Front-seat passengers need light to read by at night without dazzling the driver, and the driver needs to set the sunroof by feel. The product is a car dome light: a roof console behind the windscreen with two reading lamps, a courtesy lamp and a rotary sunroof selector. Each reading lamp has its own button and stays as set. A third button only signals the car's controller, which switches the courtesy lamp.

We need 60,000 a year. The console is fitted from the cabin with no visible fasteners, and owners change bulbs without taking it down. Storage is at −30 to +85 °C, and dew forms under the roof.

These are fixed by the car:
- **Roof opening:** 152 × 200 mm, corners R25. Its edge and the headliner are 4 mm thick together.
- **Bulbs:** W5W, 12 V, 5 W.
- **Lamp plug:** 2.8 × 0.5 mm tabs at 5.5 mm pitch for fused supply, earth, courtesy line and request line. The controller earths the courtesy line; the button earths the request line.
- **Selector:** two wires, read as 470 to 4,700 ohm in ten equal steps (closed, six slide, three tilt).
- **Options:** a microphone, and an alarm sensor with a 10 mm nose at each rear corner.

| Target | Limit |
|---|---|
| Outline on the headliner | 260 × 210 mm at most |
| Below / above the headliner's face, without plugs | 35 / 40 mm at most |
| Mass | 400 g at most |
| Reading light at 0.7 m | 40 lux or more |
| Button force at full press, anywhere on the button | 3 to 7 N |
| Torque between settings | 20 to 80 mN m |
| Abuse | 60 N on a button, 1.5 N m on the selector at its ends |
| Jolt | stays up at 10 g |
| Heat | all lamps lit, 40 °C cabin, up to 16 V |
| Edges a head can strike | R5 or more |

## Design

## What the roof and the hand ask for

The opening sets the plan. The rim must cover 152 × 200 mm, and everything behind it must pass through. Three 5 W bulbs draw 15 / 12 = 1.25 A, so the lamp circuit needs real conductors. The selector carries only signal current.

Three loads matter:
- 60 N on a button
- 1.5 N m on the knob against its end stop
- 10 g on the hung console

Heat is the quiet load: three filaments sit behind plastic in a closed roof.

## Layout: lamps forward, knob behind

The shell is 183 mm wide and about 229 mm long. The lamp is one unit, 141 × 73 mm at its face, tilted 13° to follow the falling front. The knob sits behind it, centred 171 mm from the windscreen end. The microphone grille lies between them, and the sensor seats are in the rear corners.

| Choice | Taken | Alternative, and why it loses |
|---|---|---|
| Bulbs | Upright, pulled straight out | Lying flat is shallower, but a 27 mm bulb then needs free length beside it to leave its socket. Upright fits the 40 mm allowed. |
| Lamp switches | Contacts on the button stems, touching the bus bars | Separate switches add a body and two more joints each to the lamp circuit. |
| Selector signal | Ten pads and a resistor ladder | On a plain potentiometer, 10 % error at 4,700 ohm is 470 ohm, a whole setting. |
| End stops | At the knob's rim, 24.5 mm radius | On the 3 mm shaft radius, 1.5 N m is 500 N. At the rim it is 61 N. |
| Mounting | Hooks in front, four spring clips | Screws through the face would show. |

## Light where the seats are

Walls divide the lamp into wells, which limits spill toward the driver. The middle bulb stands in an aluminium bowl 63 × 38 mm and 12 mm deep. Each reading bulb has a 21 mm square condenser moulded into the lens. It is centred 1.9 mm outboard of the bulb, so the beam leans toward that seat. A 3 mm prism grid spreads the remaining light.

The lens hangs on four windowed tabs with ramped catches. Two notches take a blade to prise it off, and the bulbs then pull straight out.

## A button that stays in

Each button is pressed on an acetal slider that carries a brass bridge. Two bus bar fingers rest on bare plastic until the bridge reaches them after 1.5 mm. A finger is a 2 × 0.5 mm strip with about 17 mm free, so its stiffness is 110,000 × 2 × 0.5³ / (4 × 17³) = 1.4 N/mm. Bending it 3.5° further at the knee moves it 0.7 mm, which gives about 1 N of contact force.

On the reading lamps, a sprung wire runs one way round a heart cam and holds the button 2.8 mm in. The full stroke is 4 mm. The middle button has no wire, so it only pulses the request line.

The return spring is wound from 0.4 mm wire and gives 73,000 × 0.4⁴ / (8 × 4.6³ × 11) = 0.22 N/mm. It is 11 mm short of its free length at full press, so it pushes with 2.4 N; at rest it is 7 mm short and pushes with 1.5 N. Rubbing adds to that.

A spring of 0.5 mm wire, pushing with 4.6 N, would be too strong: a button would take about 6 N greased and pressed in the middle, but an estimated 7 to 9 N dry or at the cap's end. The thinner wire takes off at least 4.6 − 2.4 = 2.2 N, which leaves 9 − 2.2 = 6.8 N at most. In the middle, a greased button takes 6 − 2.2 = 3.8 N, or 6 × 2.4 / 4.6 = 3.1 N if the rubbing falls in step with the spring.

The way back is in doubt. By these estimates a dry button rubs with at least 7 − 4.6 = 2.4 N; unless that falls with the spring, the 1.5 N left at rest won't bring it out. The fingers, latch wire or guides must rub less, and the spring be matched to them anew, before release.

A hard press ends on two slider shoulders. Each bears on about 1.0 × 2.6 mm, so 60 N gives 12 MPa.

## Ten settings by feel

A star wheel on the knob's shaft has notches every 22.5°. Nine steps make 202.5° of travel. A sprung plunger drops into the notches. At a tooth's tip its spring pushes with 0.39 N/mm × 6.1 mm = 2.4 N. The flank rises 1.7 mm in 11.25° (0.196 rad), so the torque without friction is 2.4 × 1.7 / 0.196 = 21 mN m, and friction adds to it.

A four-fingered wiper joins a common ring to one pad of the ladder at each setting.

## Hanging it from a 4 mm edge

Four hooks at the lamp end take the opening's front edge, and the console swings up on its clips. A clip is 10 × 0.46 mm strip with about 22 mm free: 205,000 × 10 × 0.46³ / (4 × 22³) = 4.7 N/mm. Its nose overlaps the opening's edge by 2.6 mm, so 12 N pushes it aside. Its 55° shoulder ends 1.5 mm past the edge, so it holds 1.5 × 4.7 × tan 55° = 10 N before friction.

## Pieces, materials and processes

At 60,000 a year, moulds and progressive dies suit nearly every made piece.

| Pieces | Material | Process, and what it asks |
|---|---|---|
| Shell | PC-ABS | Moulded; 2.3 mm wall, leaning sides, slides for sensor holes and hooks |
| Lens | Polycarbonate | Moulded; prisms open along the pull, slides for the tab windows |
| Lamp body, cover | PBT, 30 % glass, for heat | Moulded; drafted wells, studs for staking |
| Buttons, knob, scale ring, selector housing and base | PC-ABS | Moulded; cored behind, gates hidden |
| Sliders, rotor | Acetal, for sliding | Moulded; slider lies flat, so its cam needs no slide |
| Plunger | PA6 | Moulded; no seam on the nose |
| Reflector | Aluminium 1050-H14 | Drawn in three stages, pierced, thinly anodised |
| Five kinds of bus bar, wiper | Phosphor bronze | Progressive die; silver where contacts slide, tin on the other bars |
| Contact bridges | Brass | Blanked, silver plated |
| Coil springs, latch wires | Stainless spring steel | Coiled or wire-formed |
| Roof clips | Spring steel | Progressive die, zinc flake |
| Selector board | FR4 | Etched, assembled, varnished against dew except on pads and contacts |

Bought parts are three W5W bulbs, seven 2.9 × 9.5 mm thread-forming screws, and the board's resistors and two-way header.

## Order of assembly

1. Stake the reflector to the lamp body. Drop in the springs, grease the edges of the sliders, and snap them in with their bridges staked on.
2. From behind, lay in the bus bars and latch wires, then stake the cover over them.
3. Press on the buttons, push in the bulbs and snap on the lens.
4. Snap the lamp into the shell. Its four wings stay bent 0.5 mm, so it doesn't rattle.
5. Stake the wiper to the rotor. Fit rotor, plunger, spring, board and base into the housing, stake the base, and press on the knob.
6. Lay the scale ring in the shell, then screw on the selector and the clips.
7. Test lamp current, latching and the ten resistances.

## Check against the brief

| Target | Verdict |
|---|---|
| Outline | Met: 229 × 183 mm, covering the opening all round |
| Below the headliner | Met: 28 mm, at the knob's grip |
| Above the headliner | Met: 33 mm, at the lamp plug's shroud |
| Mass | Met on an estimate of 310 g; to be weighed |
| Ten settings, 470 ohm steps | Ten settings met; resistances to be tested |
| Setting by feel | To be tried by drivers: the notches are all alike, so only the grip's direction or a count from a stop tells closed. If that fails, the other notches must be made shallower, as a deeper one at closed could take the torque past 80 mN m |
| Reading light | To be tested; estimated at 50 lux |
| No dazzle for the driver | Not shown: the walls end behind the lens, whose grid scatters light. The glare at the driver's eye has to be worked out and measured; if it is too strong, the grid must change |
| Button force | To be tested; estimated at 3.1 to 3.8 N greased and pressed in the middle, and at most 6.8 N dry or at the cap's end. A dry button may not come back: its rubbing must be cut, and its return then tested too |
| Selector torque | To be tested; estimated at 38 to 78 mN m with friction |
| Abuse loads | To be tested; 10 to 12 MPa where the stops meet |
| 10 g jolt | To be tested; 0.31 kg × 98 m/s² = 30 N, against 4 × 10 = 40 N before friction |
| Heat | To be tested; thin margin |
| R5 edges | Missed in part: the shell's outer edge is R8.5, but the buttons are R2.7, the window lips R1.3 and the lens's edge R0.8, and the edges of the scale ring and knob are sharp |
| Bulb change from the cabin | Met by the prised lens |
| Fitted from the cabin, no visible fasteners | Met: it hooks in and swings up from below, and all seven screws sit behind the shell |
| Microphone and alarm sensors | Missed in part: ribs seat the microphone and the corner holes take the sensors' noses, but nothing in the shell holds either in place. It needs snap hooks shaped to the chosen units, which may cost more slides in its mould |
| −30 to +85 °C, dew | To be tested |

I accept the last two of these weak spots; the first two, and all that the table gives as missed, must be cured before release, and the model still lacks all of these cures:
- **Lens heat.** The condensers' nearest tips are 11.25 mm from the filament. The lens is estimated to reach 118 °C at 16 V, against the 120 °C it bears lastingly. Shallower condensers would run cooler but bend the light less. So the bulbs, and the bowl round the middle one, must stand further from the lens, for which 40 − 33 = 7 mm is free above; the heat and light tests must settle how far, and show that the lens's face can't burn a hand.
- **Small radii.** R5 lips would open a wide groove round the lens and dial, and a button 10 mm wide would become a half-round. That is the lesser harm: each edge that misses R5 must be rounded to it or sunk out of a head's reach. The buttons can't be sunk, as a finger must follow them 4 mm in, so their narrower ends must grow to 2 × 5 = 10 mm.
- **Selector pads.** They have thin immersion gold, which wears sooner than hard gold on nickel.
- **Bulb grip.** Only the jaws' friction holds the bulbs.

design.py (build123d, millimetres) builds the pieces and their assembly, and ends with product, the parts list, where each made piece names the folder of its shop programs. Its other words: bodies: what moves as one, the first standing still; joins: how the copies of a body hold; joints: a tree, each at 0 in the pose drawn; holds_by: the pair that keeps a setting, or hand, or load; stops: copies that meet at the end of a range; followers: pushed along until they touch; springs: their two ends; order: each copy with the way it comes from, and how far; show: about six seconds of the product at work; stands: false if it is held, hung or bolted down; mounted: what a wall, door or bench holds; bends: pressed aside as the other moves; part_of: the larger machine; yearly: how many are made in a year; spec: the ratings, loads, sizes and flows of such a product. Part 1 of 2:

FILE: design.py
"""Car roof console: three lamps behind one lens, and a rotary sunroof selector.

Pieces are drawn with x across, y toward the knob end and z out into the cabin.
"""
from functools import cache
from math import atan2, cos, degrees, hypot, radians, sin, tan

from build123d import *


DRAFT = 0.6  # of ribs, bosses and bores
PRESS, SEAT_L = 0.08, 2.8  # interference of the press fits, and the length of their seat that has no draft

# Shell
WALL, EDGE_R, LIP_R, SIDE_H, RIM_TILT = 2.3, 8.5, 1.3, 36, 4
# half of the rim: x, y, and how far the side leans in over SIDE_H
RIM = [(0, 0, 9), (32, 0.5, 9), (61, 4.5, 7), (79, 17.5, 3), (86.5, 45, 2), (89.5, 105, 2), (91.5, 160, 4),
       (86.5, 194, 16), (68.5, 215.5, 25), (36, 228, 25), (0, 230, 24)]
# the face: y, height in the middle, rise toward the sides
CROWN = [(-10, 6.5, 1.5), (40, 19.5, 0), (90, 30.2, 0.5), (140, 33, 4), (190, 32, 7.5), (240, 26, 6)]
GRILLE_Y, GRILLE_Z, GRILLE_TILT, GRILLE_BAND = 112.7, 31, 3.3, 19
GRILLE_SLOTS, SLOT_W, SLOT_PITCH, GRILLE_OVAL = (17, 32, 40, 42, 40, 32, 17), 2.3, 4, (22, 13.1)
SENSOR_AT, SENSOR_NORMAL, SENSOR_D, SEAM_D, SEAM_STEP = (84.8, 184.5, 26), (0.85, 0.33, 0.41), 12.5, 17.5, 0.3
BOSS_D, PILOT_D, PILOT_DEPTH = 6, 2.4, 8.2  # for 2.9 thread-forming screws
CLIP_X, CLIP_YS, CLIP_RISE = 68, (103, 162), 12  # roof clips
RIB_T, KEY_FROM, KEY_TO = 1.3, 4.7, 8  # a rib behind each clip's boss keys its forked foot
HOOK_XS, HOOK_Y, HOOK_L, HOOK_GAP, HOOK_H = (20, 40), 8, 4.5, 4, 10  # the lamp end hooks over the roof retainer
GATE_W, GATE_H = 12, 1.3  # a flat on the rim's windscreen end, against which the gate is trimmed

# Lens and buttons; z = 0 is the lens's face
LAMP_Y, LAMP_Z, LAMP_TILT = 49.7, 19.8, 13
LENS_W, LENS_H, LENS_R, LENS_T = 141, 73, (28, 22), 2.2
PRISM, PRISM_H, FACET_H, ZONE_W, ZONE_Y, DIVIDER_X = 3, 0.9, 0.35, 129, (-28.5, 13.5), 35
BUTTON_Y, BUTTON_PITCH, BUTTON_L, BUTTON_TOP, BUTTON_BASE, BUTTON_GAP = 23.7, 42.5, 27.5, 4.2, -3.5, 0.35
BUTTON_R, BUTTON_ARCH = 3, 90
MIDDLE_CAP, OUTER_CAP = (8.6, 10.4, 8.6), (9.4, 10, 6.2)  # widths at one end, the middle and the other end
LUG_OUT, LUG_W, LUG_T = 1.5, 4, 1.2  # a lug at each end keeps a button behind the lens
TAB_X, TAB_W, TAB_T, TAB_CATCH, TAB_WINDOW, PRISE_X, PRISE_W = 32, 10, 1.1, -14, (6, 4), 20, 8
SPOT_X, SPOT_CELLS, SPOT_Z, FILAMENT_Z, INDEX = 48, 7, -1.4, -15, 1.59  # condensers of the reading lamps

# Lamp body
SEAT, LEDGE, LEDGE_BACK, FLOOR, BACK, BODY_WALL = -5.5, -7, -9, -34, -36, 1.6
TUB_INSET, CROSS_Y, WING_Y, WING_W, WING_ROOT = 2, 15, 3, 12, -31
WING_CATCH, WING_SLOPE, WING_PRELOAD = 1.4, 25, 0.5  # overlap behind the ledge, its slope, and how far a wing stays bent
STUD_D, STUD_TIP, HEAD_D, HEAD_H = 2, 0.5, 4, 1
STUD_HOLE, LOOSE_HOLE, CLEAR_HOLE = 2.2, 2.5, 3  # a hole that locates, one that leaves room for shrinkage, one that only clears
SOCKET_TOP, SOCKET_SLOT, SOCKET_BORE, FUNNEL, POCKET_TOP = -24, (2.4, 9.8), 4.2, 1.6, -26.1
SHROUD, SHROUD_H, SHROUD_WALL, PLUG_BARB = (7, 30), 10, 1.5, (1.2, 4, 4)  # barb: out, wide, and its catch from the cover
VENTS, VENT_L, VENT_W = [(-57, 0), (-24, -6), (57, 0)], 16, 4
REFLECTOR_T, BOWL, BOWL_DEPTH, BOWL_SLOPE, BULB_HOLE = 0.46, (63, 38), 12, 24, 16
REFLECTOR_STUDS, CLAMP_X, CLAMP_CRUSH = [(s * BUTTON_PITCH / 2, BUTTON_Y) for s in (-1, 1)], 21, 0.04

# Push switches
STROKE, LATCHED, TONGUE_TOP = 4, 2.8, 2.6
SLIDER_W, SLIDER_T, SHOULDER, TONGUE_W, TOWER_TOP, SPRING_TOP, PLAY = 16, 2.6, 1.4, 7, -10, -22, 0.15
BRIDGE_W, BRIDGE_H, BRIDGE_T, BRIDGE_R, BRIDGE_Z = 11, 5.4, 0.38, 0.5, -15.8
WIRE_D, WIRE_R, WIRE_Y, WIRE_FOOT, EYE_LEG = 0.6, 0.8, 3.3, 5, 1.5
# the wire is bent further than it sits: at its knee, to press its tip on the cam's floor, and at its foot, to lean it toward the ramp's side
KNEE_Z, KNEE, KNEE_FREE, FOOT_FREE = FLOOR + 1, 3, 5, 2.5
CAM_Z, CAM_H, CAM_W, CAM_ENDS = -12.5, 1.5, 6, (-1.6, 5.6)
WIRE_TIP, WIRE_Z, EYE_R = (0, SLIDER_T / 2, CAM_Z), BACK - 0.25, (STUD_HOLE + WIRE_D) / 2
ROOT_Y = WIRE_Y + (CAM_Z - KNEE_Z) * tan(radians(KNEE))
# Heart cam, as seen by the latch wire's tip (x, travel). The tip climbs a ramp beside the heart and drops down a step at the end of
# the press, another into the notch, a third at the next press, and a last one at home; the steps' edges steer it round one way.
HEART = [(0, 1.2), (-1, 2.4), (-1, 3.05), (0, 2.45), (0.55, 2.85), (1, 2.35)]
GROOVE = [(-2, -2), (2, -2), (0.5, -0.5), (0.5, 0.1), (2, 1.9), (2, 4.6), (-2, 4.6), (-2, 2.05), (-0.5, 0.25), (-0.5, -0.5)]
# its floors: outline, height, and the travel at the foot and the top of a ramp
CAM_FLOORS = [([(-2.3, 1.4), (-0.1, 1.4), (-1, 3.05), (-2.3, 3.8)], 0.9, (1.4, 3)),
              ([(-2.3, 2.7), (-0.75, 2.7), (1.35, 4.8), (-2.3, 4.8)], 0.6, None),
              ([(0, 2), (0.55, 2.85), (-0.3, 3.8), (-0.8, 2.7)], 0.3, None),
              ([(0, 1.2), (0.85, 0.2), (2.3, 1), (2.3, 2.3), (0.5, 2.3)], 0.4, (2.3, 1.4))]
BUTTON_SPRING = dict(wire=0.4, outer=5, active_coils=11, free_length=19, fitted_length=SPRING_TOP - FLOOR)

# Bus bars. A tab's bends are (angle, inner radius, straight length, degrees that it is bent further than it sits).
BAR_T, BAR_R, TRACK, PAD = 0.5, 1.5, 3, 5
# a finger stands upright and leans toward its slider from a knee, so that bending the knee further presses it on the bridge
FINGER_LEAN, FINGER_L, FINGER_W, FINGER_X = 12, 12, 2, 3.6
FINGER = [(90, BAR_R, 2, 0), (-FINGER_LEAN, BAR_R, FINGER_L, 3.5), (42, BAR_R, 2.6, 0)]
JAW, JAW_W, JAW_X, JAW_Y = [(99, 1, 6.5, 2), (-40, 1, 1.2, 0)], 2.2, 1.05, 2.7  # grip a W2.1x9.5d wedge base
BLADE, BLADE_W, BLADE_TIP, BLADE_X, BLADE_PITCH = [(-90, 1, 8, 0)], 2.8, 0.6, 24, 5.5  # 2.8 x 0.5 tabs to DIN 46244, without detent hole
FINGER_Y = BUTTON_Y - SLIDER_T / 2 + 0.1 - BAR_T - BAR_R - FINGER_L * sin(radians(FINGER_LEAN))
BULB_X, BULB_Y, WEDGE_W, WEDGE_T = BUTTON_PITCH + FINGER_X, -9, 9.5, 2.1
EARTH_Y, SUPPLY_Y, BRANCH_X, INNER_X = 10, -20, 17, BUTTON_PITCH - FINGER_X
REQUEST_PIN, EARTH_PIN, COURTESY_PIN, SUPPLY_PIN = (EARTH_Y + k * BLADE_PITCH for k in (1, -1, -2, -3))

# Selector; z = 0 is the ring's outer edge
DIAL_Y, DIAL_Z, RING_R, RING_H, KNOB_R, KNOB_GAP = 171, 31.3, 31.5, 3, 25.2, 0.4
STEP, SLIDE_STEPS, SETTING = 22.5, 6, 3
TILT_STEPS = 3  # on the far side of the closed mark
DOT_D, DOT_DEPTH = 3, 0.6  # the closed mark
GRIP_TOP, DISH, KNOB_WALL = 7.5, -3, 2
# the grip, level by level: height, pointer end, tail end, half width
GRIP = [(-5.5, 22.5, -22.5, 9.3), (-2.5, 22, -22.1, 8.7), (0.5, 21.3, -21.6, 8.1), (3.2, 20.2, -20.8, 7.4), (5.3, 18.6, -19.6, 6.5),
        (6.7, 16.4, -17.8, 5.4), (GRIP_TOP, 13.5, -15.3, 4)]
# inside of the selector
DECK, DECK_BACK, BOARD_TOP, BOARD_T, BASE_T, FLANGE_T = -9, -11, -18.5, 1.6, 1.8, 1.5
CASE_R, CASE_WALL, EAR_R, EAR_ANGLE = 30.5, 1.5, 39.5, 30
FLANGE_R, DECK_R, LIP_Z, KNOB_FLANGE, KNOB_FOOT = RING_R + 2.2, RING_R + 3, 0.8, KNOB_R + 1.6, -1.2
POST_R, POST_ANGLES, HEADER_AT, HEADER_PITCH = 25, (80, 180, 290), (15.5, 14), 2.54
HEADER, HEADER_LATCH = (7.4, 5.1), 1.5  # two-way Molex SL 171971 header: shrouded, polarised, with a catch for the plug's latch
SHAFT_D, SHAFT_FLAT, SHAFT_TOP, JOURNAL_D, HUB_Z = 6, 2.2, 4.6, 7, -5.5
BOARD_R, BOARD_BORE, BASE_R = CASE_R - 1.2, JOURNAL_D + 0.4, CASE_R - 0.25
BASE_FLAT = BASE_R - 0.8  # a flat on the base's rim keeps the gate's vestige clear of the housing
NOTCH_R, TOOTH_R, TOOTH_TIP, ROTOR_BACK = 14.8, 16.5, 0.3, -16.3
STOP_R, STOP_ARC, STOP_H = KNOB_R - 0.7, 30, 6  # the end stops are at the knob's rim, so the shaft bears only the detent
PLUNGER_D, PLUNGER_L, NOSE_R, PLUNGER_FLOOR, PLUNGER_Z = 8.5, 11.5, 0.8, 3.2, (DECK_BACK + BOARD_TOP) / 2
PLUNGER_W, PLUNGER_FLAT = 7.2, 3.7  # across its guide flats, and from its axis to the gate's flat
FLANK = atan2(TOOTH_R - NOTCH_R, NOTCH_R * radians(STEP / 2))
PLUNGER_X = NOTCH_R + NOSE_R / cos(FLANK)
DETENT_SPRING = dict(wire=0.4, outer=4.8, active_coils=7, free_length=15, fitted_length=10.5)
SPRING_SEAT = PLUNGER_X + PLUNGER_FLOOR + DETENT_SPRING["fitted_length"]
WIPER_T, WIPER_TAB, WIPER_XS, WIPER_ROOT, WIPER_TURN = 0.3, [(-12.5, 0.6, 9, 3), (45, 0.6, 1.2, 0)], (-6.5, 10.5), -4, -90
WIPER_STUDS, WIPER_W = [(-3, -7.4), (5, -7.4)], 0.6
CLIP_T, CLIP_W, CLIP_TAB = 0.46, 10, [(-90, 2, 12, 0), (55, 2, 1.5, 0), (-90, 2, 8, 0)]

LAMP = Pos(0, LAMP_Y, LAMP_Z) * Rot(X=LAMP_TILT)
DIAL = Pos(0, DIAL_Y, DIAL_Z)
RIM_PLANE = Plane.XY.rotated((RIM_TILT, 0, 0))
SWITCHES = [(k * BUTTON_PITCH, BUTTON_Y) for k in (-1, 0, 1)]
BULBS = [(k * BULB_X, BULB_Y) for k in (-1, 0, 1)]
LENS_TABS = [Rot(Z=a) * Pos(x, LENS_H / 2) for a in (0, 180) for x in (-TAB_X, TAB_X)]
WINGS = [*(Pos(s * LENS_W / 2, WING_Y) * Rot(Z=-90 * s) for s in (-1, 1)), *(Rot(Z=a) * Pos(0, LENS_H / 2) for a in (0, 180))]
SHROUD_X = BLADE_X + BLADE[0][1] + BAR_T / 2
EARS = [Rot(Z=EAR_ANGLE + 120 * k) * Pos(EAR_R, 0) for k in range(3)]
POSTS = [Rot(Z=a) * Pos(POST_R, 0) for a in POST_ANGLES]
CLIPS = [Pos(s * CLIP_X, y, y * tan(radians(RIM_TILT)) + CLIP_RISE) * Rot(Z=90 - 90 * s) for y in CLIP_YS for s in (-1, 1)]
BOSSES = CLIPS + [DIAL * Pos(Z=DECK) * ear for ear in EARS]
POINTER = Rot(Z=-90 - SETTING * STEP)  # the knob's +x is its pointer
TURN = (-(SLIDE_STEPS - SETTING) * STEP, (SETTING + TILT_STEPS) * STEP)
BASE_BACK = BOARD_TOP - BOARD_T - BASE_T
UP, DOWN = (Align.CENTER, Align.CENTER, Align.MIN), (Align.CENTER, Align.CENTER, Align.MAX)


def level(z):
    return Plane.XY.offset(z)


def lens_outline(grow=0):
    with BuildSketch() as outline:
        Rectangle(LENS_W + 2 * grow, LENS_H + 2 * grow)
        for end, radius in zip((0, -1), LENS_R):
            fillet(outline.vertices().group_by(Axis.Y)[end], radius + grow)
    return outline.sketch


def barrel(widths, grow=0):
    """Outline of a button: two bowed sides and rounded corners."""
    x, (a, b, c) = BUTTON_L / 2 + grow, (w / 2 + grow for w in widths)
    with BuildSketch() as outline:
        with BuildLine():
            for s in (-1, 1):
                ThreePointArc((-x, s * a), (0, s * b), (x, s * c))
            Line((-x, -a), (-x, a))
            Line((x, -c), (x, c))
        make_face()
        fillet(outline.vertices(), BUTTON_R + grow)
    return outline.sketch


def sector(width, start, span):
    """A band along the circle of the end stops."""
    with BuildSketch() as band:
        Circle(STOP_R + width / 2)
        Circle(STOP_R - width / 2, mode=Mode.SUBTRACT)
        Polygon((0, 0), *(Vector(2 * STOP_R, 0).rotate(Axis.Z, start + k * span / 2) for k in range(3)), align=None, mode=Mode.INTERSECT)
    return band.sketch


def peg(length):
    """A locating pin on z = 0, with draft and a pointed tip."""
    with BuildPart() as pin:
        with BuildSketch(Plane.XZ):
            r = STUD_D / 2 - length * tan(radians(DRAFT))
            Polygon((0, 0), (STUD_D / 2, 0), (r, length - STUD_TIP), (r - STUD_TIP, length), (0, length), align=None)
        revolve()
    return pin.part


def stud(grip, staked):
    """A stud on z = 0 that holds a piece grip thick: heat-staked to a head, or as moulded, with stock for the head."""
    if not staked:
        return peg(grip + HEAD_H * (HEAD_D / STUD_D) ** 2)
    with BuildPart() as pin:
        Cylinder(STUD_D / 2, grip, align=UP)
        with Locations((0, 0, grip)):
            Cylinder(HEAD_D / 2, HEAD_H, align=UP)
    return pin.part


# ---- Shell


def shell_body(wall):
    """The shell's outside, or the room inside a wall. It runs on past the rim."""
    rim = RIM + [(-x, y, lean) for x, y, lean in RIM[-2:0:-1]]
    points = [Vector(x, y) for x, y, _ in rim]
    chords = [b - a for a, b in zip(points, points[1:] + points[:1])]
    inward = [(chords[k - 1].normalized() + chords[k].normalized()).normalized().rotate(Axis.Z, 90) for k in range(len(rim))]
    spacing = [sum(c.length for c in chords[:k]) for k in range(len(rim) + 1)]
    sides = []
    for f in (-0.2, 0.4, 1):
        ring = [p + n * (lean * (0.7 * f + 0.3 * f * f) + wall * hypot(1, lean / SIDE_H)) for p, n, (*_, lean) in zip(points, inward, rim)]
        edge = Edge.make_spline(ring + ring[:1], [(1, 0, 0)] * 2, parameters=spacing, scale=False)
        sides.append(RIM_PLANE.offset(f * SIDE_H) * Face(Wire([edge])))
    with BuildPart() as above:
        for y, z, rise in CROWN:
            with BuildSketch(Plane.XZ.offset(-y)):
                with BuildLine():
                    arc = Bezier((-100, z - wall + rise), (0, z - wall - rise), (100, z - wall + rise))
                    Polyline(arc @ 0, (-100, 80), (100, 80), arc @ 1)
                make_face()
        loft()
    with BuildPart() as body:
        loft(sides)
        add(above.part, mode=Mode.SUBTRACT)
        fillet(body.faces().sort_by(Axis.Z)[-1].edges(), EDGE_R - wall)
    return body.part


def lamp_recess(grow, base, smooth):
    """The lens window widens toward the knob end: it draws although the lamp is tilted, and a blade gets in to prise the lens."""
    with BuildPart() as recess:
        for z in (base, 6):
            flare = (z - LEDGE) * tan(radians(LAMP_TILT / 2 + 1))
            edge = lens_outline(grow + flare).wire()
            with BuildSketch(LAMP * Pos(0, 0.92 * flare, z)):
                make_face(Edge.make_spline(edge.positions([k / 72 for k in range(72)]), periodic=True) if smooth else edge.edges())
        loft()
    return recess.part


def hook_mouth(length):
    """The opening of the roof hooks, seen along x. It narrows toward its throat, and draws the rim up to the headliner."""
    with BuildSketch(Plane.YZ) as mouth:
        Polygon((HOOK_Y, -0.1), (HOOK_Y - HOOK_L, 0), (-length, 0), (-length, -HOOK_GAP - 2), (HOOK_Y - HOOK_L, -HOOK_GAP - 1), (HOOK_Y, -HOOK_GAP), align=None)
    return mouth.sketch


@cache
def roof_hooks():
    """Ribs at the lamp end that run on past the rim as hooks: the console is hooked in there, and swung up on its clips"""
    with BuildPart() as hooks:
        with BuildSketch(Pos(0, HOOK_Y, -HOOK_H)):
            with Locations(*((s * x, 0) for x in HOOK_XS for s in (-1, 1))):
                Rectangle(RIB_T, 3 * HOOK_Y)
        extrude(amount=3 * HOOK_H, taper=-DRAFT)
        with BuildSketch(Plane.YZ):
            toe = HOOK_Y - HOOK_L
            Polygon((1.7, 15), (1.9, 0), (toe, 0), (toe + 0.2, 2.5 - HOOK_H), (HOOK_Y - 1, -HOOK_H), (HOOK_Y + 5, -HOOK_H), (HOOK_Y + 9, 15), align=None)
        extrude(amount=LENS_W, both=True, mode=Mode.INTERSECT)
        extrude(hook_mouth(0), amount=LENS_W, both=True, mode=Mode.SUBTRACT)
    return hooks.part


def clip_key():
    """Braces a clip's boss, and stands up through the fork in the clip's foot, which then can't turn"""
    with BuildPart() as key:
        with BuildSketch(level(-1.5)):
            Rectangle(KEY_TO, RIB_T, align=(Align.MAX, Align.CENTER))
        extrude(amount=21, taper=-DRAFT)
        with Locations((0, 0, 0.3)):
            Box(2 * KEY_FROM, BOSS_D, 2, align=DOWN, mode=Mode.SUBTRACT)
    return key.part


@cache
def shell_room():
    """The inside of the shell, less the collars, bosses and ribs that stand in it"""
    with BuildPart() as room:
        add(shell_body(WALL))
        add(lamp_recess(2.4, LEDGE_BACK, smooth=False), mode=Mode.SUBTRACT)
        with BuildSketch(DIAL * level(DECK + FLANGE_T).location):
            Circle(FLANGE_R)
            with Locations(*EARS), Locations((-4, 0)):
                Rectangle(6, RIB_T)
        extrude(amount=15, taper=-DRAFT, mode=Mode.SUBTRACT)
        with BuildSketch(*BOSSES):
            Circle(BOSS_D / 2)
        extrude(amount=20, taper=-DRAFT, mode=Mode.SUBTRACT)
        add([*(clip * clip_key() for clip in CLIPS), roof_hooks()], mode=Mode.SUBTRACT)
        # ribs behind the grille, on which a microphone seats
        with BuildSketch(Pos(0, GRILLE_Y, GRILLE_Z - 4.5)):
            with Locations((-5.5, 0)):
                Rectangle(RIB_T, 6 * SLOT_PITCH)
            with Locations((2.5, 0)):
                Rectangle(RIB_T, 3 * SLOT_PITCH)
        extrude(amount=6, taper=-DRAFT, mode=Mode.SUBTRACT)
    return room.part

@cache
def shell_outside():
    """The solid shell with what is sunk into it from the front: lens window and ledge, selector window, grille."""
    with BuildPart() as outside:
        add(shell_body(0))
        add(lamp_recess(0.6, LEDGE, smooth=True), mode=Mode.SUBTRACT)
        fillet([e for e in outside.edges(Select.NEW) if (LAMP.inverse() * e).center().Z > LEDGE / 2 and e.length > 20], LIP_R)
        with BuildSketch(DIAL * Pos(Z=DECK + FLANGE_T)):
            Circle(RING_R + 0.3)
        extrude(amount=15, taper=-1, mode=Mode.SUBTRACT)
        fillet(outside.edges(Select.NEW).sort_by(Axis.Z)[-1], LIP_R)
        with BuildSketch(LAMP * Pos(Z=LEDGE_BACK)):
            add(lens_outline(0.3 - TUB_INSET))
            with Locations(*LENS_TABS), Locations((0, -2)):
                Rectangle(TAB_W + 2, 4)
        extrude(amount=LEDGE - LEDGE_BACK, taper=-LAMP_TILT - 1, mode=Mode.SUBTRACT)
        with BuildSketch(level(-0.5)):
            with Locations((0, 0.9)):
                Rectangle(GATE_W + 1, 2)
        extrude(amount=GATE_H + 0.6, taper=DRAFT)
        # the grille's slots fill an oval, and are blind but for a band in the middle
        with BuildSketch() as slots:
            for k, length in enumerate(GRILLE_SLOTS, -3):
                with Locations((0, k * SLOT_PITCH)):
                    SlotOverall(length, SLOT_W)
            Ellipse(*GRILLE_OVAL, mode=Mode.INTERSECT)
        with BuildSketch() as band:
            add(slots.sketch)
            Rectangle(GRILLE_BAND, 8 * SLOT_PITCH, mode=Mode.INTERSECT)
        for sketch, depth in ((slots, 0), (band, 1.6)):
            extrude(sketch.sketch.moved(Pos(0, GRILLE_Y, GRILLE_Z - depth) * Rot(X=GRILLE_TILT)), amount=5, dir=(0, 0, 1), mode=Mode.SUBTRACT)
    return outside.part


def sensor_bore(side, length):
    """Seat of an alarm sensor, with a flared mouth inside a fine seam. It draws along x"""
    (x, y, z), (i, j, k) = SENSOR_AT, SENSOR_NORMAL
    with BuildPart() as bore:
        for out in (-6, length):
            with BuildSketch(Plane((side * (x + out), y, z), z_dir=(side * i, j, k))):
                Circle(SEAM_D / 2 + 0.03 * out)
        loft()
        add(shell_body(SEAM_STEP), mode=Mode.SUBTRACT)
        for out, flare in ((-7, -0.2), (-2, 0), (-1, 0.6), (0, 1.7), (2, 1.8)):
            with BuildSketch(Plane((side * (x + out), y, z), z_dir=(side * i, j, k))):
                Circle(SENSOR_D / 2 + flare)
        loft(ruled=True)
    return bore.part

def pilot_holes():
    with BuildPart() as holes:
        with Locations(*CLIPS):
            Cone(PILOT_D / 2, PILOT_D / 2 - 0.1, PILOT_DEPTH + DECK - DECK_BACK, align=UP)
        with Locations(*BOSSES[len(CLIPS):]):
            Cone(PILOT_D / 2, PILOT_D / 2 - 0.1, PILOT_DEPTH, align=UP)
    return holes.part


def make_shell():
    with BuildPart() as shell:
        add(shell_outside())
        add(shell_room(), mode=Mode.SUBTRACT)
        split(bisect_by=RIM_PLANE)
        add(split(roof_hooks(), RIM_PLANE, Keep.BOTTOM, mode=Mode.PRIVATE))
        add([sensor_bore(-1, 5), sensor_bore(1, 5), pilot_holes()], mode=Mode.SUBTRACT)
    return shell.part


# ---- Lamp


def caps(grow):
    """The three buttons' outlines in their places."""
    return [(Pos(at) * Rot(Z=180 * (at[0] < 0)) * barrel(OUTER_CAP if at[0] else MIDDLE_CAP, grow)) for at in SWITCHES]


def prise_notches():
    """A blade goes in at the window's wide side and lifts the lens by its face, next to each tab"""
    with BuildPart() as notches:
        with BuildSketch(*(Pos(x, LENS_H / 2, SEAT) for x in (-PRISE_X, PRISE_X))):
            Rectangle(PRISE_W, 3.4)
        extrude(amount=-LENS_T - SEAT, taper=3)
    return notches.part


def condenser():
    """A Fresnel lens in the cells of the prism grid: each is tilted to turn the filament's ray along the axis"""
    with BuildPart() as prisms:
        for cell in GridLocations(PRISM, PRISM, SPOT_CELLS, SPOT_CELLS).local_locations:
            ray = (cell.position - Vector(0, 0, FILAMENT_Z + LENS_T)).normalized()
            normal = INDEX * Vector(0, 0, 1) - ray
            height = 0.1 + PRISM / 2 * (abs(normal.X) + abs(normal.Y)) / normal.Z
            with BuildPart(cell):
                Box(PRISM, PRISM, 2 * PRISM, align=DOWN)
                split(bisect_by=Plane(cell.position - Vector(0, 0, height), z_dir=normal))
    return prisms.part


def make_lens():
    prisms, field, clear, holes = condenser(), lens_outline(-2.7).face(), lens_outline(-7).face(), [c.face() for c in caps(-1)]
    cells = [c.position for c in GridLocations(PRISM, PRISM, 45, 23).local_locations]
    cells = [c for c in cells if field.is_inside(c) and not any(h.is_inside(c) for h in holes)]
    frame = [c for c in cells if not (ZONE_Y[0] < c.Y < ZONE_Y[1] and clear.is_inside(c))]
    with BuildPart() as lens:
        with BuildSketch(level(SEAT)):
            add(lens_outline())
        extrude(amount=-SEAT, taper=1)
        fillet(lens.faces().sort_by(Axis.Z)[-1].edges(), 0.8)
        with BuildSketch(level(SEAT)):
            add(lens_outline(-1.4))
        extrude(amount=-SEAT - LENS_T, taper=1, mode=Mode.SUBTRACT)
        # windowed tabs that catch on the lamp body
        with BuildSketch(*(Pos(Z=SEAT) * tab * Pos(0, TAB_T / 2 - 1.4) for tab in LENS_TABS)):
            Rectangle(TAB_W, TAB_T)
        extrude(amount=TAB_CATCH - 2 - SEAT, taper=DRAFT)
        with Locations(*LENS_TABS), Locations((0, -0.7, TAB_CATCH)):
            Box(TAB_WINDOW[0], 2, TAB_WINDOW[1], align=UP, mode=Mode.SUBTRACT)
        add(prise_notches(), mode=Mode.SUBTRACT)
        # beside the lamp end's tabs, two ribs clamp the reflector's edge on the lamp body's wall
        with BuildSketch(*(Pos(x, 2 - LENS_H / 2, SEAT + REFLECTOR_T - CLAMP_CRUSH) for x in (-CLAMP_X, CLAMP_X))):
            Rectangle(RIB_T, 2.4)
        extrude(amount=-SEAT - LENS_T, taper=-DRAFT)
        # a condenser stands a little outboard of each reading bulb, and throws its beam toward that seat
        with Locations((-SPOT_X, BULB_Y, SPOT_Z), (SPOT_X, BULB_Y, SPOT_Z)):
            Box(SPOT_CELLS * PRISM, SPOT_CELLS * PRISM, LENS_T, align=DOWN, mode=Mode.SUBTRACT)
            add(prisms)
        # steep prisms inside the frame round the lamps hide the switches
        with Locations(*(Pos(c.X, c.Y, -LENS_T - PRISM_H / 2) for c in frame)):
            Wedge(PRISM, PRISM_H, PRISM, *[PRISM / 2] * 4, rotation=(-90, 0, 0))
        with BuildSketch(level(-LENS_T / 2)):
            add(caps(BUTTON_GAP))
        extrude(amount=LENS_T + PRISM_H, both=True, mode=Mode.SUBTRACT)
        # a grid of shallow facets spreads the light
        with Locations(*(Pos(c.X, c.Y, -FACET_H / 2) for c in cells)):
            Wedge(PRISM, FACET_H, PRISM, *[PRISM / 2] * 4, rotation=(-90, 0, 0), mode=Mode.SUBTRACT)
    return lens.part


def button_form(widths, wall):
    """A button's outside, or the room inside it: arched along its length, and rounded at its edge."""
    with BuildPart() as form:
        for z, draft in ((BUTTON_BASE, 0), (BUTTON_TOP + 1, 0.15)):
            with BuildSketch(level(z)):
                add(barrel(widths, -wall - draft))
        loft()
        with Locations((0, 0, BUTTON_TOP - BUTTON_ARCH)):
            Cylinder(BUTTON_ARCH - wall, BUTTON_L, rotation=(90, 0, 0), mode=Mode.INTERSECT)
        fillet(form.faces().sort_by(Axis.Z)[-1].edges(), BUTTON_R - 0.3 - wall)
    return form.part


def make_button(widths):
    with BuildPart() as button:
        add(button_form(widths, 0))
        add(button_form(widths, 1.3), mode=Mode.SUBTRACT)
        # lugs, and a socket that is a press fit on the slider's tongue
        with BuildSketch(level(BUTTON_BASE)):
            Rectangle(BUTTON_L + 2 * LUG_OUT, LUG_W)
            Rectangle(BUTTON_L - 2.4, LUG_W, mode=Mode.SUBTRACT)
        extrude(amount=-LUG_T)
        with BuildSketch(level(BUTTON_BASE)):
            Rectangle(TONGUE_W + 2, SLIDER_T + 2)
        extrude(amount=BUTTON_TOP - BUTTON_BASE - 1, taper=-DRAFT)
        with BuildSketch(level(TONGUE_TOP - SEAT_L)) as seat:
            Rectangle(TONGUE_W - PRESS, SLIDER_T - PRESS)
        extrude(amount=SEAT_L + 0.1, mode=Mode.SUBTRACT)
        extrude(seat.sketch, amount=BUTTON_BASE - TONGUE_TOP + SEAT_L, taper=-DRAFT, mode=Mode.SUBTRACT)
    return button.part


def cam_floor(outline, height, ramp):
    with BuildPart() as floor:
        with BuildSketch():
            Polygon(*outline, align=None)
        extrude(amount=height, dir=(0, 0, 1))
        if ramp:
            foot, top = ramp
            split(bisect_by=Plane((0, foot, 0), z_dir=(0, height / (top - foot), -1)))
    return floor.part


def heart_cam():
    """A groove round the heart, open at its lower end so that the wire's tip can be slid in"""
    with BuildPart() as cam:
        with BuildSketch():
            with Locations((0, sum(CAM_ENDS) / 2)):
                Rectangle(CAM_W, CAM_ENDS[1] - CAM_ENDS[0])
            Polygon(*GROOVE, align=None, mode=Mode.SUBTRACT)
            Polygon(*HEART, align=None)
        extrude(amount=CAM_H, dir=(0, 0, 1))
        add([cam_floor(*floor) for floor in CAM_FLOORS])
    return cam.part


def make_slider(staked=True):
    """Button stem with the heart cam on one face and the contact bridge on the other"""
    w, head = SLIDER_W / 2, TOWER_TOP + STROKE
    with BuildPart() as slider:
        with BuildSketch(Plane.XZ):
            with BuildLine():
                Polyline((0, TONGUE_TOP), (TONGUE_W / 2, TONGUE_TOP), (TONGUE_W / 2, BUTTON_BASE), (w + SHOULDER, BUTTON_BASE),
                         (w + SHOULDER, head), (w, head), (w, BACK), (w + 0.7, BACK), (w + 0.7, BACK - 0.6), (w - 0.3, BACK - 3),
                         (w - 1.2, BACK - 3), (w - 1.2, SPRING_TOP), (1.3, SPRING_TOP), (1.2, SPRING_TOP - 3), (0, SPRING_TOP - 3))
                mirror(about=Plane.YZ)
            make_face()
        extrude(amount=SLIDER_T / 2, both=True)
        add(Plane(WIRE_TIP, (-1, 0, 0), (0, 1, 0)) * heart_cam())
        with Locations((0, SLIDER_T / 2, TOWER_TOP)), GridLocations(SLIDER_W - 2.4, 1, 2, 1):  # pads that take up the guide's draft
            Box(1.6, 0.5, 2 * STROKE)
        with Locations(Pos(0, BRIDGE_T - SLIDER_T / 2, BRIDGE_Z) * Rot(X=90)):
            Box(BRIDGE_W + 0.2, BRIDGE_H + 0.2, 1, align=UP, mode=Mode.SUBTRACT)
            add(stud(BRIDGE_T, staked))
    return slider.part


def make_bridge():
    """Joins two fingers from 1.5 of the stroke on"""
    with BuildPart() as bridge:
        with BuildSketch():
            RectangleRounded(BRIDGE_W, BRIDGE_H, BRIDGE_R)
            Circle(STUD_HOLE / 2, mode=Mode.SUBTRACT)
        extrude(amount=BRIDGE_T)
    return bridge.part


def make_latch_wire():
    """Its closed eye sits on a stud of the lamp body's back, where the cover pinches it."""
    with BuildPart() as wire:
        with BuildLine() as path:
            stem = FilletPolyline(WIRE_TIP, (0, WIRE_Y, CAM_Z), (0, ROOT_Y, KNEE_Z), (0, ROOT_Y, WIRE_Z), (WIRE_FOOT, ROOT_Y, WIRE_Z), radius=WIRE_R)
            eye = TangentArc(stem @ 1, (WIRE_FOOT, ROOT_Y + 2 * EYE_R, WIRE_Z), tangent=(1, 0, 0))
            FilletPolyline(eye @ 1, eye @ 1 - Vector(EYE_R, 0, 0), eye @ 1 - Vector(EYE_R, EYE_LEG, 0), radius=WIRE_R)
        with BuildSketch(Plane(WIRE_TIP, z_dir=(0, 1, 0))):
            Circle(WIRE_D / 2)
        sweep(path=path.line)
    return wire.part


def make_spring(wire, outer, fitted_length, **_):
    with BuildPart() as spring:
        Cylinder(outer / 2, fitted_length, align=UP)
        Hole(outer / 2 - wire)
    return spring.part


def make_bulb():
    """W5W with a W2.1x9.5d base. The lead wires that are folded over the wedge aren't drawn"""
    with BuildPart() as bulb:
        Box(WEDGE_T, WEDGE_W, 11, align=UP)
        with BuildSketch(Plane.XZ):
            Polygon((0, 9), (2, 9), (5, 11.5), (5, 26.8), (0, 26.8), align=None)
        revolve()
        fillet(bulb.edges().sort_by(Axis.Z)[-1], 4.5)
    return bulb.part


def finger(x):
    return (x, FINGER_Y, 90, FINGER_W, FINGER, 0)


def jaws(x, y):
    return [(x + s * JAW_X, y, 90 - 90 * s, JAW_W, JAW, 0) for s in (-1, 1)]


def blade(y):
    return (BLADE_X, y, 0, BLADE_W, BLADE, BLADE_TIP)


def neck(x, y, side):
    """Narrow run from a track at y to the far side of a bulb clip."""
    return (2 * JAW_X, [(x, y), (x, BULB_Y + side * (JAW_Y - JAW_W / 2))])


# Each bar: runs (width, line), tabs (x, y, heading, width, bends, chamfer of the tip) and stud holes.
# Supply - bulb - link - finger - bridge - finger - earth lights a reading lamp. The middle bridge earths the
# request line, and the car's controller then earths the courtesy bulb.
BARS = {
    "Supply bar": (
        [(TRACK, [(-BULB_X, SUPPLY_Y), (BULB_X, SUPPLY_Y)]), (BLADE_W, [(BRANCH_X, SUPPLY_Y), (BRANCH_X, SUPPLY_PIN), (BLADE_X, SUPPLY_PIN)]),
         *(neck(x, SUPPLY_Y, -1) for x, _ in BULBS)],
        [*(jaw for x, y in BULBS for jaw in jaws(x, y - JAW_Y)), blade(SUPPLY_PIN)],
        [*((x, SUPPLY_Y) for x, _ in BULBS), (BRANCH_X, SUPPLY_PIN)]),
    "Earth bar": (
        [(TRACK, [(-INNER_X, EARTH_Y), (INNER_X, EARTH_Y)]), (BLADE_W, [(BRANCH_X, EARTH_Y), (BRANCH_X, EARTH_PIN), (BLADE_X, EARTH_PIN)]),
         *((FINGER_W, [(x, EARTH_Y), (x, FINGER_Y)]) for x in (-INNER_X, -FINGER_X, INNER_X))],
        [*(finger(x) for x in (-INNER_X, -FINGER_X, INNER_X)), blade(EARTH_PIN)],
        [*((x, EARTH_Y) for x in (-INNER_X, -FINGER_X, INNER_X)), (BRANCH_X, EARTH_PIN)]),
    "Courtesy bar": (
        [neck(0, COURTESY_PIN, 1), (BLADE_W, [(-JAW_X, COURTESY_PIN), (BLADE_X, COURTESY_PIN)])],
        [*jaws(0, BULB_Y + JAW_Y), blade(COURTESY_PIN)],
        [(1.5, COURTESY_PIN), (10, COURTESY_PIN)]),
    "Request bar": (
        [(FINGER_W, [(FINGER_X, REQUEST_PIN), (FINGER_X, FINGER_Y)]), (BLADE_W, [(FINGER_X - FINGER_W / 2, REQUEST_PIN), (BLADE_X, REQUEST_PIN)])],
        [finger(FINGER_X), blade(REQUEST_PIN)],
        [(9, REQUEST_PIN), (BRANCH_X, REQUEST_PIN)]),
    "Link bar": (
        [neck(0, 0, 1), (FINGER_W, [(0, 0), (0, FINGER_Y)])],
        [*jaws(0, BULB_Y + JAW_Y), finger(0)],
        [(0, 0), (0, 13)]),
}
BAR_STUDS = [(x + dx, y) for name, (_, _, holes) in BARS.items() for x, y in holes for dx in ((-BULB_X, BULB_X) if name == "Link bar" else (0,))]
WIRE_STUDS = [(x + WIRE_FOOT, y + ROOT_Y + EYE_R) for x, y in SWITCHES[::2]]
COVER_STUDS = [(BRANCH_X, EARTH_PIN), *WIRE_STUDS, *((x, SUPPLY_Y) for x, _ in BULBS)]  # these are staked, and the first locates the cover


def folded(flat, tabs, thickness):
    """A strip part: its flat on z = 0, and each tab bent up from its root."""
    with BuildPart() as part:
        extrude(flat, amount=thickness, dir=(0, 0, 1))
        for x, y, heading, width, bends, tip in tabs:
            with BuildSketch(Pos(x, y, thickness / 2) * Rot(Z=heading) * Plane.XZ.location):
                with BuildLine():
                    at, way = Vector(0, 0), Vector(1, 0)
                    for angle, radius, length, _ in bends:
                        arc = JernArc(at, way, radius + thickness / 2, angle)
                        at, way = Line(arc @ 1, arc @ 1 + (arc % 1) * length) @ 1, arc % 1
                trace(line_width=thickness)
            extrude(amount=width / 2, both=True)
            if tip:
                chamfer(part.edges().filter_by(Axis.X).group_by(Axis.Z)[0], tip)
    return part.part


def bar_flat(name):
    runs, _, holes = BARS[name]
    with BuildSketch() as flat:
        for width, line in runs:
            for (x0, y0), (x1, y1) in zip(line, line[1:]):
                with Locations(((x0 + x1) / 2, (y0 + y1) / 2)):
                    Rectangle(abs(x1 - x0) or width, abs(y1 - y0) or width)
        for x, y in holes:
            with Locations((x, y)):
                Rectangle(PAD, PAD)
                Circle((LOOSE_HOLE if abs(x) > BLADE_X else STUD_HOLE) / 2, mode=Mode.SUBTRACT)
    return flat.sketch


def make_bar(name):
    return folded(bar_flat(name), BARS[name][1], BAR_T)


def tub(inset, base):
    with BuildPart() as block:
        with BuildSketch(Pos(Z=SEAT) * Rot(Y=180)):
            add(lens_outline(-inset))
        extrude(amount=SEAT - base, taper=DRAFT)
    return block.part


def guide(grow):
    """Outline of a slider's guide: channels for its edges, and room for the fingers. It is open toward the latch wire."""
    with BuildSketch() as outline:
        Rectangle(SLIDER_W + 2 * (PLAY + grow), SLIDER_T + 2 * (PLAY + grow))
        with Locations((0, CROSS_Y - BUTTON_Y)):
            Rectangle(BRIDGE_W + 0.6 + 2 * grow, BUTTON_Y - CROSS_Y + (0 if grow else ROOT_Y), align=(Align.CENTER, Align.MIN))
    return outline.sketch


def socket():
    """Holder for a W2.1x9.5d base: a funnel leads the wedge into a slot that guides its edges, with a bore for its exhaust tube"""
    (t, w), throat = SOCKET_SLOT, SOCKET_TOP - FUNNEL
    with BuildPart() as holder:
        with BuildSketch(level(FLOOR)):
            Rectangle(9, w + 3.4)
        extrude(amount=SOCKET_TOP - FLOOR, taper=DRAFT)
        with BuildSketch(level(FLOOR)):
            Rectangle(t, w)
            Circle(SOCKET_BORE / 2)
        extrude(amount=SOCKET_TOP - FLOOR, taper=-DRAFT, mode=Mode.SUBTRACT)
        for z, flare in ((throat, 0), (SOCKET_TOP, FUNNEL)):
            with BuildSketch(level(z)):
                Rectangle(t + 2 * flare, w + flare)
        loft(mode=Mode.SUBTRACT)
        with Locations((0, 0, throat)):
            Cone(SOCKET_BORE / 2, SOCKET_BORE / 2 + FUNNEL, FUNNEL, align=UP, mode=Mode.SUBTRACT)
    return holder.part


def jaw_pockets():
    """The jaws come through the floor into these, and their tips lie under the funnel"""
    with BuildPart() as pockets:
        with BuildSketch(level(BACK)):
            with Locations(*BULBS), GridLocations(1, 2 * JAW_Y, 1, 2):
                Rectangle(6, JAW_W + 0.6)
        extrude(amount=POCKET_TOP - BACK, taper=DRAFT)
    return pockets.part

def make_lamp_body(staked=True):
    """Three wells, three switch guides, bulb sockets, and studs for the bars"""
    with BuildPart() as wells:
        add(tub(TUB_INSET + BODY_WALL, FLOOR))
        with BuildSketch(level(FLOOR)):
            with Locations(*SWITCHES):
                add(guide(BODY_WALL))
        extrude(amount=TOWER_TOP - FLOOR, taper=DRAFT, mode=Mode.SUBTRACT)
        with BuildSketch(level(FLOOR)):
            with Locations(*SWITCHES):
                add(guide(0))
        extrude(amount=TOWER_TOP - FLOOR, taper=-DRAFT)
        with BuildSketch(level(FLOOR)):
            with Locations((0, CROSS_Y)):
                Rectangle(LENS_W, BODY_WALL + 0.2)
                with Locations((-DIVIDER_X, 0), (DIVIDER_X, 0)):
                    Rectangle(BODY_WALL + 0.2, LENS_H, align=(Align.CENTER, Align.MAX))
            with Locations(*REFLECTOR_STUDS):
                Circle(2)
            with Locations((0, CROSS_Y)), GridLocations(BUTTON_PITCH, 1, 2, 1):
                Rectangle(BODY_WALL, LENS_H / 2, align=(Align.CENTER, Align.MIN))
        extrude(amount=SEAT - FLOOR, taper=DRAFT, mode=Mode.SUBTRACT)
    with BuildPart() as body:
        add(tub(TUB_INSET, BACK))
        with BuildSketch(level(LEDGE)):
            add(lens_outline(0.3))
            with Locations(*LENS_TABS):
                Rectangle(TAB_W + 1, 2 * TUB_INSET + 1, mode=Mode.SUBTRACT)
        extrude(amount=SEAT - LEDGE)
        add(wells.part, mode=Mode.SUBTRACT)
        # hooks for the lens's tabs, ramped both ways: the lens is prised off to change a bulb
        with BuildSketch(*(tab * Plane.YZ.location for tab in LENS_TABS)):
            Polygon((-2.5, TAB_CATCH - 1), (-0.7, TAB_CATCH + 0.5), (-0.7, TAB_CATCH + 1), (-2.5, TAB_CATCH + 3.9), align=None)
        extrude(amount=TAB_WINDOW[0] / 2 - 0.3, both=True)
        # a wing in each side springs out behind the shell's ledge; its sloped catch stays bent against it, and draws the flange down
        ledge, slope = 0.3 - TUB_INSET, tan(radians(WING_SLOPE))
        top, tip = LEDGE_BACK + (0.8 + WING_PRELOAD) * slope, LEDGE_BACK - (WING_CATCH - WING_PRELOAD) * slope
        with BuildSketch(*(wing * Plane.YZ.location for wing in WINGS)):
            Polygon((ledge - 0.8, tip - 8), (ledge + WING_CATCH, tip - 0.6), (ledge + WING_CATCH, tip), (ledge - 0.8, top), align=None)
        extrude(amount=WING_W / 2 - 0.5, both=True)
        with BuildSketch(*(wing * Plane.XZ.location for wing in WINGS)):
            with BuildLine():
                w = WING_W / 2
                Polyline((0, top), (w - 0.3, top), (w, WING_ROOT), (w + 3, WING_ROOT), (w + 3.5, SEAT), (0, SEAT))
                mirror(about=Plane.YZ)
            make_face()
        extrude(amount=4.5, both=True, mode=Mode.SUBTRACT)
        # bulb sockets, and pegs for the return springs
        add([Pos(at) * socket() for at in BULBS])
        add(jaw_pockets(), mode=Mode.SUBTRACT)
        with BuildSketch(level(FLOOR)):
            with Locations(*SWITCHES):
                SlotOverall(3.7, 1.8)
        extrude(amount=2.5, taper=3)
        # openings in the floor: vents, fingers, the sliders' legs, latch wires
        with BuildSketch(level(BACK)):
            with Locations(*VENTS):
                SlotOverall(VENT_L, VENT_W, rotation=90)
            with Locations(*SWITCHES):
                with Locations((0, -3.5)), GridLocations(2 * FINGER_X, 1, 2, 1):
                    Rectangle(FINGER_W + 0.6, 5.2)
                with GridLocations(SLIDER_W - 2.3 + 2 * PLAY, 1, 2, 1):
                    Rectangle(2.3, SLIDER_T + 2 * PLAY)
            with Locations(*SWITCHES[::2]), Locations((0.1, ROOT_Y - 1.3)):
                Rectangle(1.2, 3.6)
        extrude(amount=FLOOR - BACK, mode=Mode.SUBTRACT)
        with Locations(*(Pos(x, y, BACK) * Rot(X=180) for x, y in BAR_STUDS if (x, y) not in COVER_STUDS)):
            add(peg(BAR_T + BODY_WALL))
        with Locations(*(Pos(x, y, BACK) * Rot(X=180) for x, y in COVER_STUDS)):
            add(stud(BAR_T + BODY_WALL, staked))
        with Locations(*((x, y, SEAT) for x, y in REFLECTOR_STUDS)):
            add(stud(REFLECTOR_T, staked))
    return body.part

def barb_window():
    """Room under the barb that the plug's latch catches on."""
    with BuildPart() as window:
        with BuildSketch(Pos(SHROUD_X + SHROUD[0] / 2 + SHROUD_WALL + 0.8, EARTH_PIN, -BODY_WALL - PLUG_BARB[2])):
            Rectangle(1.8, PLUG_BARB[1] + 0.6)
        extrude(amount=BODY_WALL + PLUG_BARB[2], taper=-DRAFT)
    return window.part


def make_lamp_cover():
    """Clamps the bars and latch wires to the lamp body, insulates them from the roof, and shrouds the plug's blades"""
    (w, h), (out, wide, catch) = SHROUD, PLUG_BARB
    with BuildPart() as cover:
        with BuildSketch():
            add(lens_outline(-TUB_INSET - 0.5))
            for at in (*BAR_STUDS, *WIRE_STUDS):
                with Locations(at):
                    Circle((STUD_HOLE if at == COVER_STUDS[0] else LOOSE_HOLE if at in COVER_STUDS else CLEAR_HOLE) / 2, mode=Mode.SUBTRACT)
            with Locations(*VENTS):
                SlotOverall(VENT_L, VENT_W, rotation=90, mode=Mode.SUBTRACT)
            with Locations(*SWITCHES), GridLocations(SLIDER_W - 1, 1, 2, 1):  # room for the sliders' legs
                RectangleRounded(3.6, 3.6, 0.5, mode=Mode.SUBTRACT)
            with Locations(*((SHROUD_X - 0.45, y) for y in (REQUEST_PIN, EARTH_PIN, COURTESY_PIN, SUPPLY_PIN))):
                Rectangle(1.8, BLADE_W + 0.6, mode=Mode.SUBTRACT)
        extrude(amount=-BODY_WALL)
        # the shroud has a coding rib beside the empty way, so that the plug goes in one way round only, and a barb for the plug's latch
        with BuildSketch(Pos(SHROUD_X, EARTH_PIN, -BODY_WALL)):
            RectangleRounded(w + 2 * SHROUD_WALL, h + 2 * SHROUD_WALL, 0.5 + SHROUD_WALL)
            RectangleRounded(w, h, 0.5, mode=Mode.SUBTRACT)
        extrude(amount=-SHROUD_H, taper=DRAFT)
        with BuildSketch(Pos(SHROUD_X + w / 2, EARTH_PIN + BLADE_PITCH, -BODY_WALL)):
            Rectangle(2 * RIB_T, RIB_T)
        extrude(amount=-SHROUD_H, taper=DRAFT)
        with BuildSketch(Pos(SHROUD_X + w / 2 + SHROUD_WALL, EARTH_PIN, -BODY_WALL - catch) * Plane.XZ.location):
            Polygon((-0.5, 0), (out, 0), (out, -1), (-0.5, -4.5), align=None)
        extrude(amount=wide / 2, both=True)
        add(barb_window(), mode=Mode.SUBTRACT)
    return cover.part


def reflector_form(depth):
    """All that lies in front of a surface that is so deep in the reflector's wall."""
    spread = 2 * depth * tan(radians(45 - BOWL_SLOPE / 2))
    with BuildPart() as form:
        with Locations((0, 0, REFLECTOR_T - depth)):
            Box(LENS_W + 40, LENS_H + 40, 20, align=UP)
        with BuildSketch(Pos(0, BULB_Y, REFLECTOR_T - depth)):
            RectangleRounded(BOWL[0] + spread, BOWL[1] + spread, 14 + spread / 2)
        extrude(amount=-BOWL_DEPTH, taper=BOWL_SLOPE)
        fillet(form.faces().sort_by(Axis.Z)[0].edges(), 6 + depth)
        fillet(form.faces().filter_by(Plane.XY).sort_by(Axis.Z)[1].inner_wires()[0].edges(), 3.5 - depth)
    return form.part


def reflector_windows():
    """Openings for the two reading lamps and for the buttons."""
    with BuildSketch() as windows:
        add(lens_outline(-7))
        with Locations((0, sum(ZONE_Y) / 2)):
            Rectangle(ZONE_W, ZONE_Y[1] - ZONE_Y[0], mode=Mode.INTERSECT)
        Rectangle(2 * DIVIDER_X + 3, LENS_H, mode=Mode.SUBTRACT)
        add(caps(0.8))
        with Locations(*SWITCHES):
            Rectangle(BUTTON_L + 2 * LUG_OUT + 1.6, LUG_W + 1.6)
    return windows.sketch


def make_reflector():
    """Bright aluminium sheet: a bowl for the courtesy lamp, in a plate that masks the switches."""
    with BuildPart() as reflector:
        add(reflector_form(REFLECTOR_T))
        add(reflector_form(0), mode=Mode.SUBTRACT)
        with BuildSketch():
            add(lens_outline(-1.8))
            add(reflector_windows(), mode=Mode.SUBTRACT)
            with Locations(BULBS[1]):
                Circle(BULB_HOLE / 2, mode=Mode.SUBTRACT)
            with Locations(*REFLECTOR_STUDS):
                Circle(STUD_HOLE / 2, mode=Mode.SUBTRACT)
        extrude(amount=BOWL_DEPTH + REFLECTOR_T, both=True, mode=Mode.INTERSECT)
    return reflector.part


# ---- Selector


def make_ring():
    bore, foot = KNOB_R + KNOB_GAP, DECK + FLANGE_T
    cone = [(RING_R, 0), (bore + 0.6, RING_H)]
    with BuildPart() as ticks:
        with BuildSketch():
            for k in (*range(-SLIDE_STEPS, 0), *range(1, TILT_STEPS + 1)):
                with Locations(Rot(Z=k * STEP) * Pos(0, -(RING_R + bore + 0.6) / 2)):
                    Rectangle(0.5 - 0.5 * k if k < 0 else 0.8, 4.2)
        extrude(amount=RING_H, both=True)
        with BuildSketch(Plane.XZ):
            Polygon(*((r, z - 0.4) for r, z in cone), *((r, z + 1) for r, z in cone[::-1]), align=None)
        revolve(mode=Mode.INTERSECT)
    with BuildPart() as ring:
        with BuildSketch(Plane.XZ):
            Polygon(*cone, (bore, RING_H), (bore, LIP_Z), (bore + 1.5, LIP_Z), (RING_R - 1.6, -1), (RING_R - 1.4, DECK),
                    (FLANGE_R, DECK), (FLANGE_R, foot), (RING_R + 0.1, foot), align=None)
        revolve()
        add(ticks.part, mode=Mode.SUBTRACT)
        # closed mark: its floor slopes with the cone, so that a wall stays behind it
        slope = degrees(atan2(RING_H, RING_R - bore - 0.6))
        with BuildSketch(Pos(0, -(RING_R + bore + 0.6) / 2, RING_H / 2 - DOT_DEPTH) * Rot(X=slope)):
            Circle(DOT_D / 2)
        extrude(amount=RING_H, dir=(0, 0, 1), mode=Mode.SUBTRACT)
        with Locations((FLANGE_R, 0, DECK)):  # notch for the housing's key
            Box(3.6, 3.2, FLANGE_T, align=UP, mode=Mode.SUBTRACT)
    return ring.part


def d_shaft(grow):
    with BuildSketch() as outline:
        Circle(SHAFT_D / 2 + grow)
        split(bisect_by=Plane.YZ.offset(SHAFT_FLAT + grow), keep=Keep.BOTTOM)
    return outline.sketch


def knob_form(wall):
    """The dish with its grip, or the room behind them."""
    with BuildPart() as form:
        with BuildSketch(Plane.XZ):
            with BuildLine():
                dish = TangentArc((0, DISH - wall), (KNOB_R - 0.8 - wall, RING_H - 0.6 - 1.6 * wall), tangent=(1, 0))
                Polyline(dish @ 1, (KNOB_R - wall, (dish @ 1).Y), (KNOB_R - wall + 0.15, -8), (0, -8), dish @ 0)
            make_face()
        revolve()
        for z, nose, tail, half in GRIP:
            inset = wall * (1 - max(z, 0) / 12)
            middle, reach = (nose + tail) / 2, (nose - tail) / 2 - inset
            with BuildSketch(level(z - 1.3 * wall * max(z, 0) / GRIP_TOP)):
                with BuildLine():  # an egg, slimmer toward the pointer
                    turns = [(cos(radians(a)), sin(radians(a))) for a in range(90, 450, 15)]
                    Spline([(middle + reach * c, (half - inset) * s * (1 - 0.2 * c + 0.18 * c * c)) for c, s in turns], periodic=True)
                make_face()
        loft()
    return form.part


def make_knob():
    with BuildPart() as knob:
        add(knob_form(0))
        fillet([e for e in knob.edges().filter_by(GeomType.BSPLINE) if e.length > 30 and e.center().Z < 2], 1.5)
        add(knob_form(KNOB_WALL), mode=Mode.SUBTRACT)
        # flange under the ring's lip, stop lug and hub
        with BuildSketch(level(KNOB_FOOT)):
            Circle(KNOB_FLANGE)
            Circle(KNOB_R - 1, mode=Mode.SUBTRACT)
        extrude(amount=1.5)
        with BuildSketch(level(KNOB_FOOT)):
            Circle(KNOB_R + 1)
            Circle(KNOB_R - KNOB_WALL, mode=Mode.SUBTRACT)
        extrude(amount=-8, mode=Mode.SUBTRACT)
        with BuildSketch(level(KNOB_FOOT)):
            add(sector(1.4, 180 - STOP_ARC / 2, STOP_ARC))
        extrude(amount=-STOP_H, taper=DRAFT)
        with BuildSketch(level(HUB_Z)):
            Circle(SHAFT_D / 2 + 1.3)
        extrude(amount=GRIP_TOP - 2 - HUB_Z, taper=-DRAFT)
        with BuildSketch(level(HUB_Z)):
            add(d_shaft(-PRESS / 2))
        extrude(amount=SHAFT_TOP + 0.4 - HUB_Z, taper=DRAFT, mode=Mode.SUBTRACT)
        with Locations((0, 0, GRIP_TOP + 0.9)):  # finger dimple
            add(scale(Solid.make_sphere(1), (8.5, 3.6, 1.8), mode=Mode.PRIVATE), mode=Mode.SUBTRACT)
        with Locations((KNOB_R - 1.9, 0, 1.2)):  # pointer dot
            Cylinder(1.1, 3, align=UP, mode=Mode.SUBTRACT)
    return knob.part
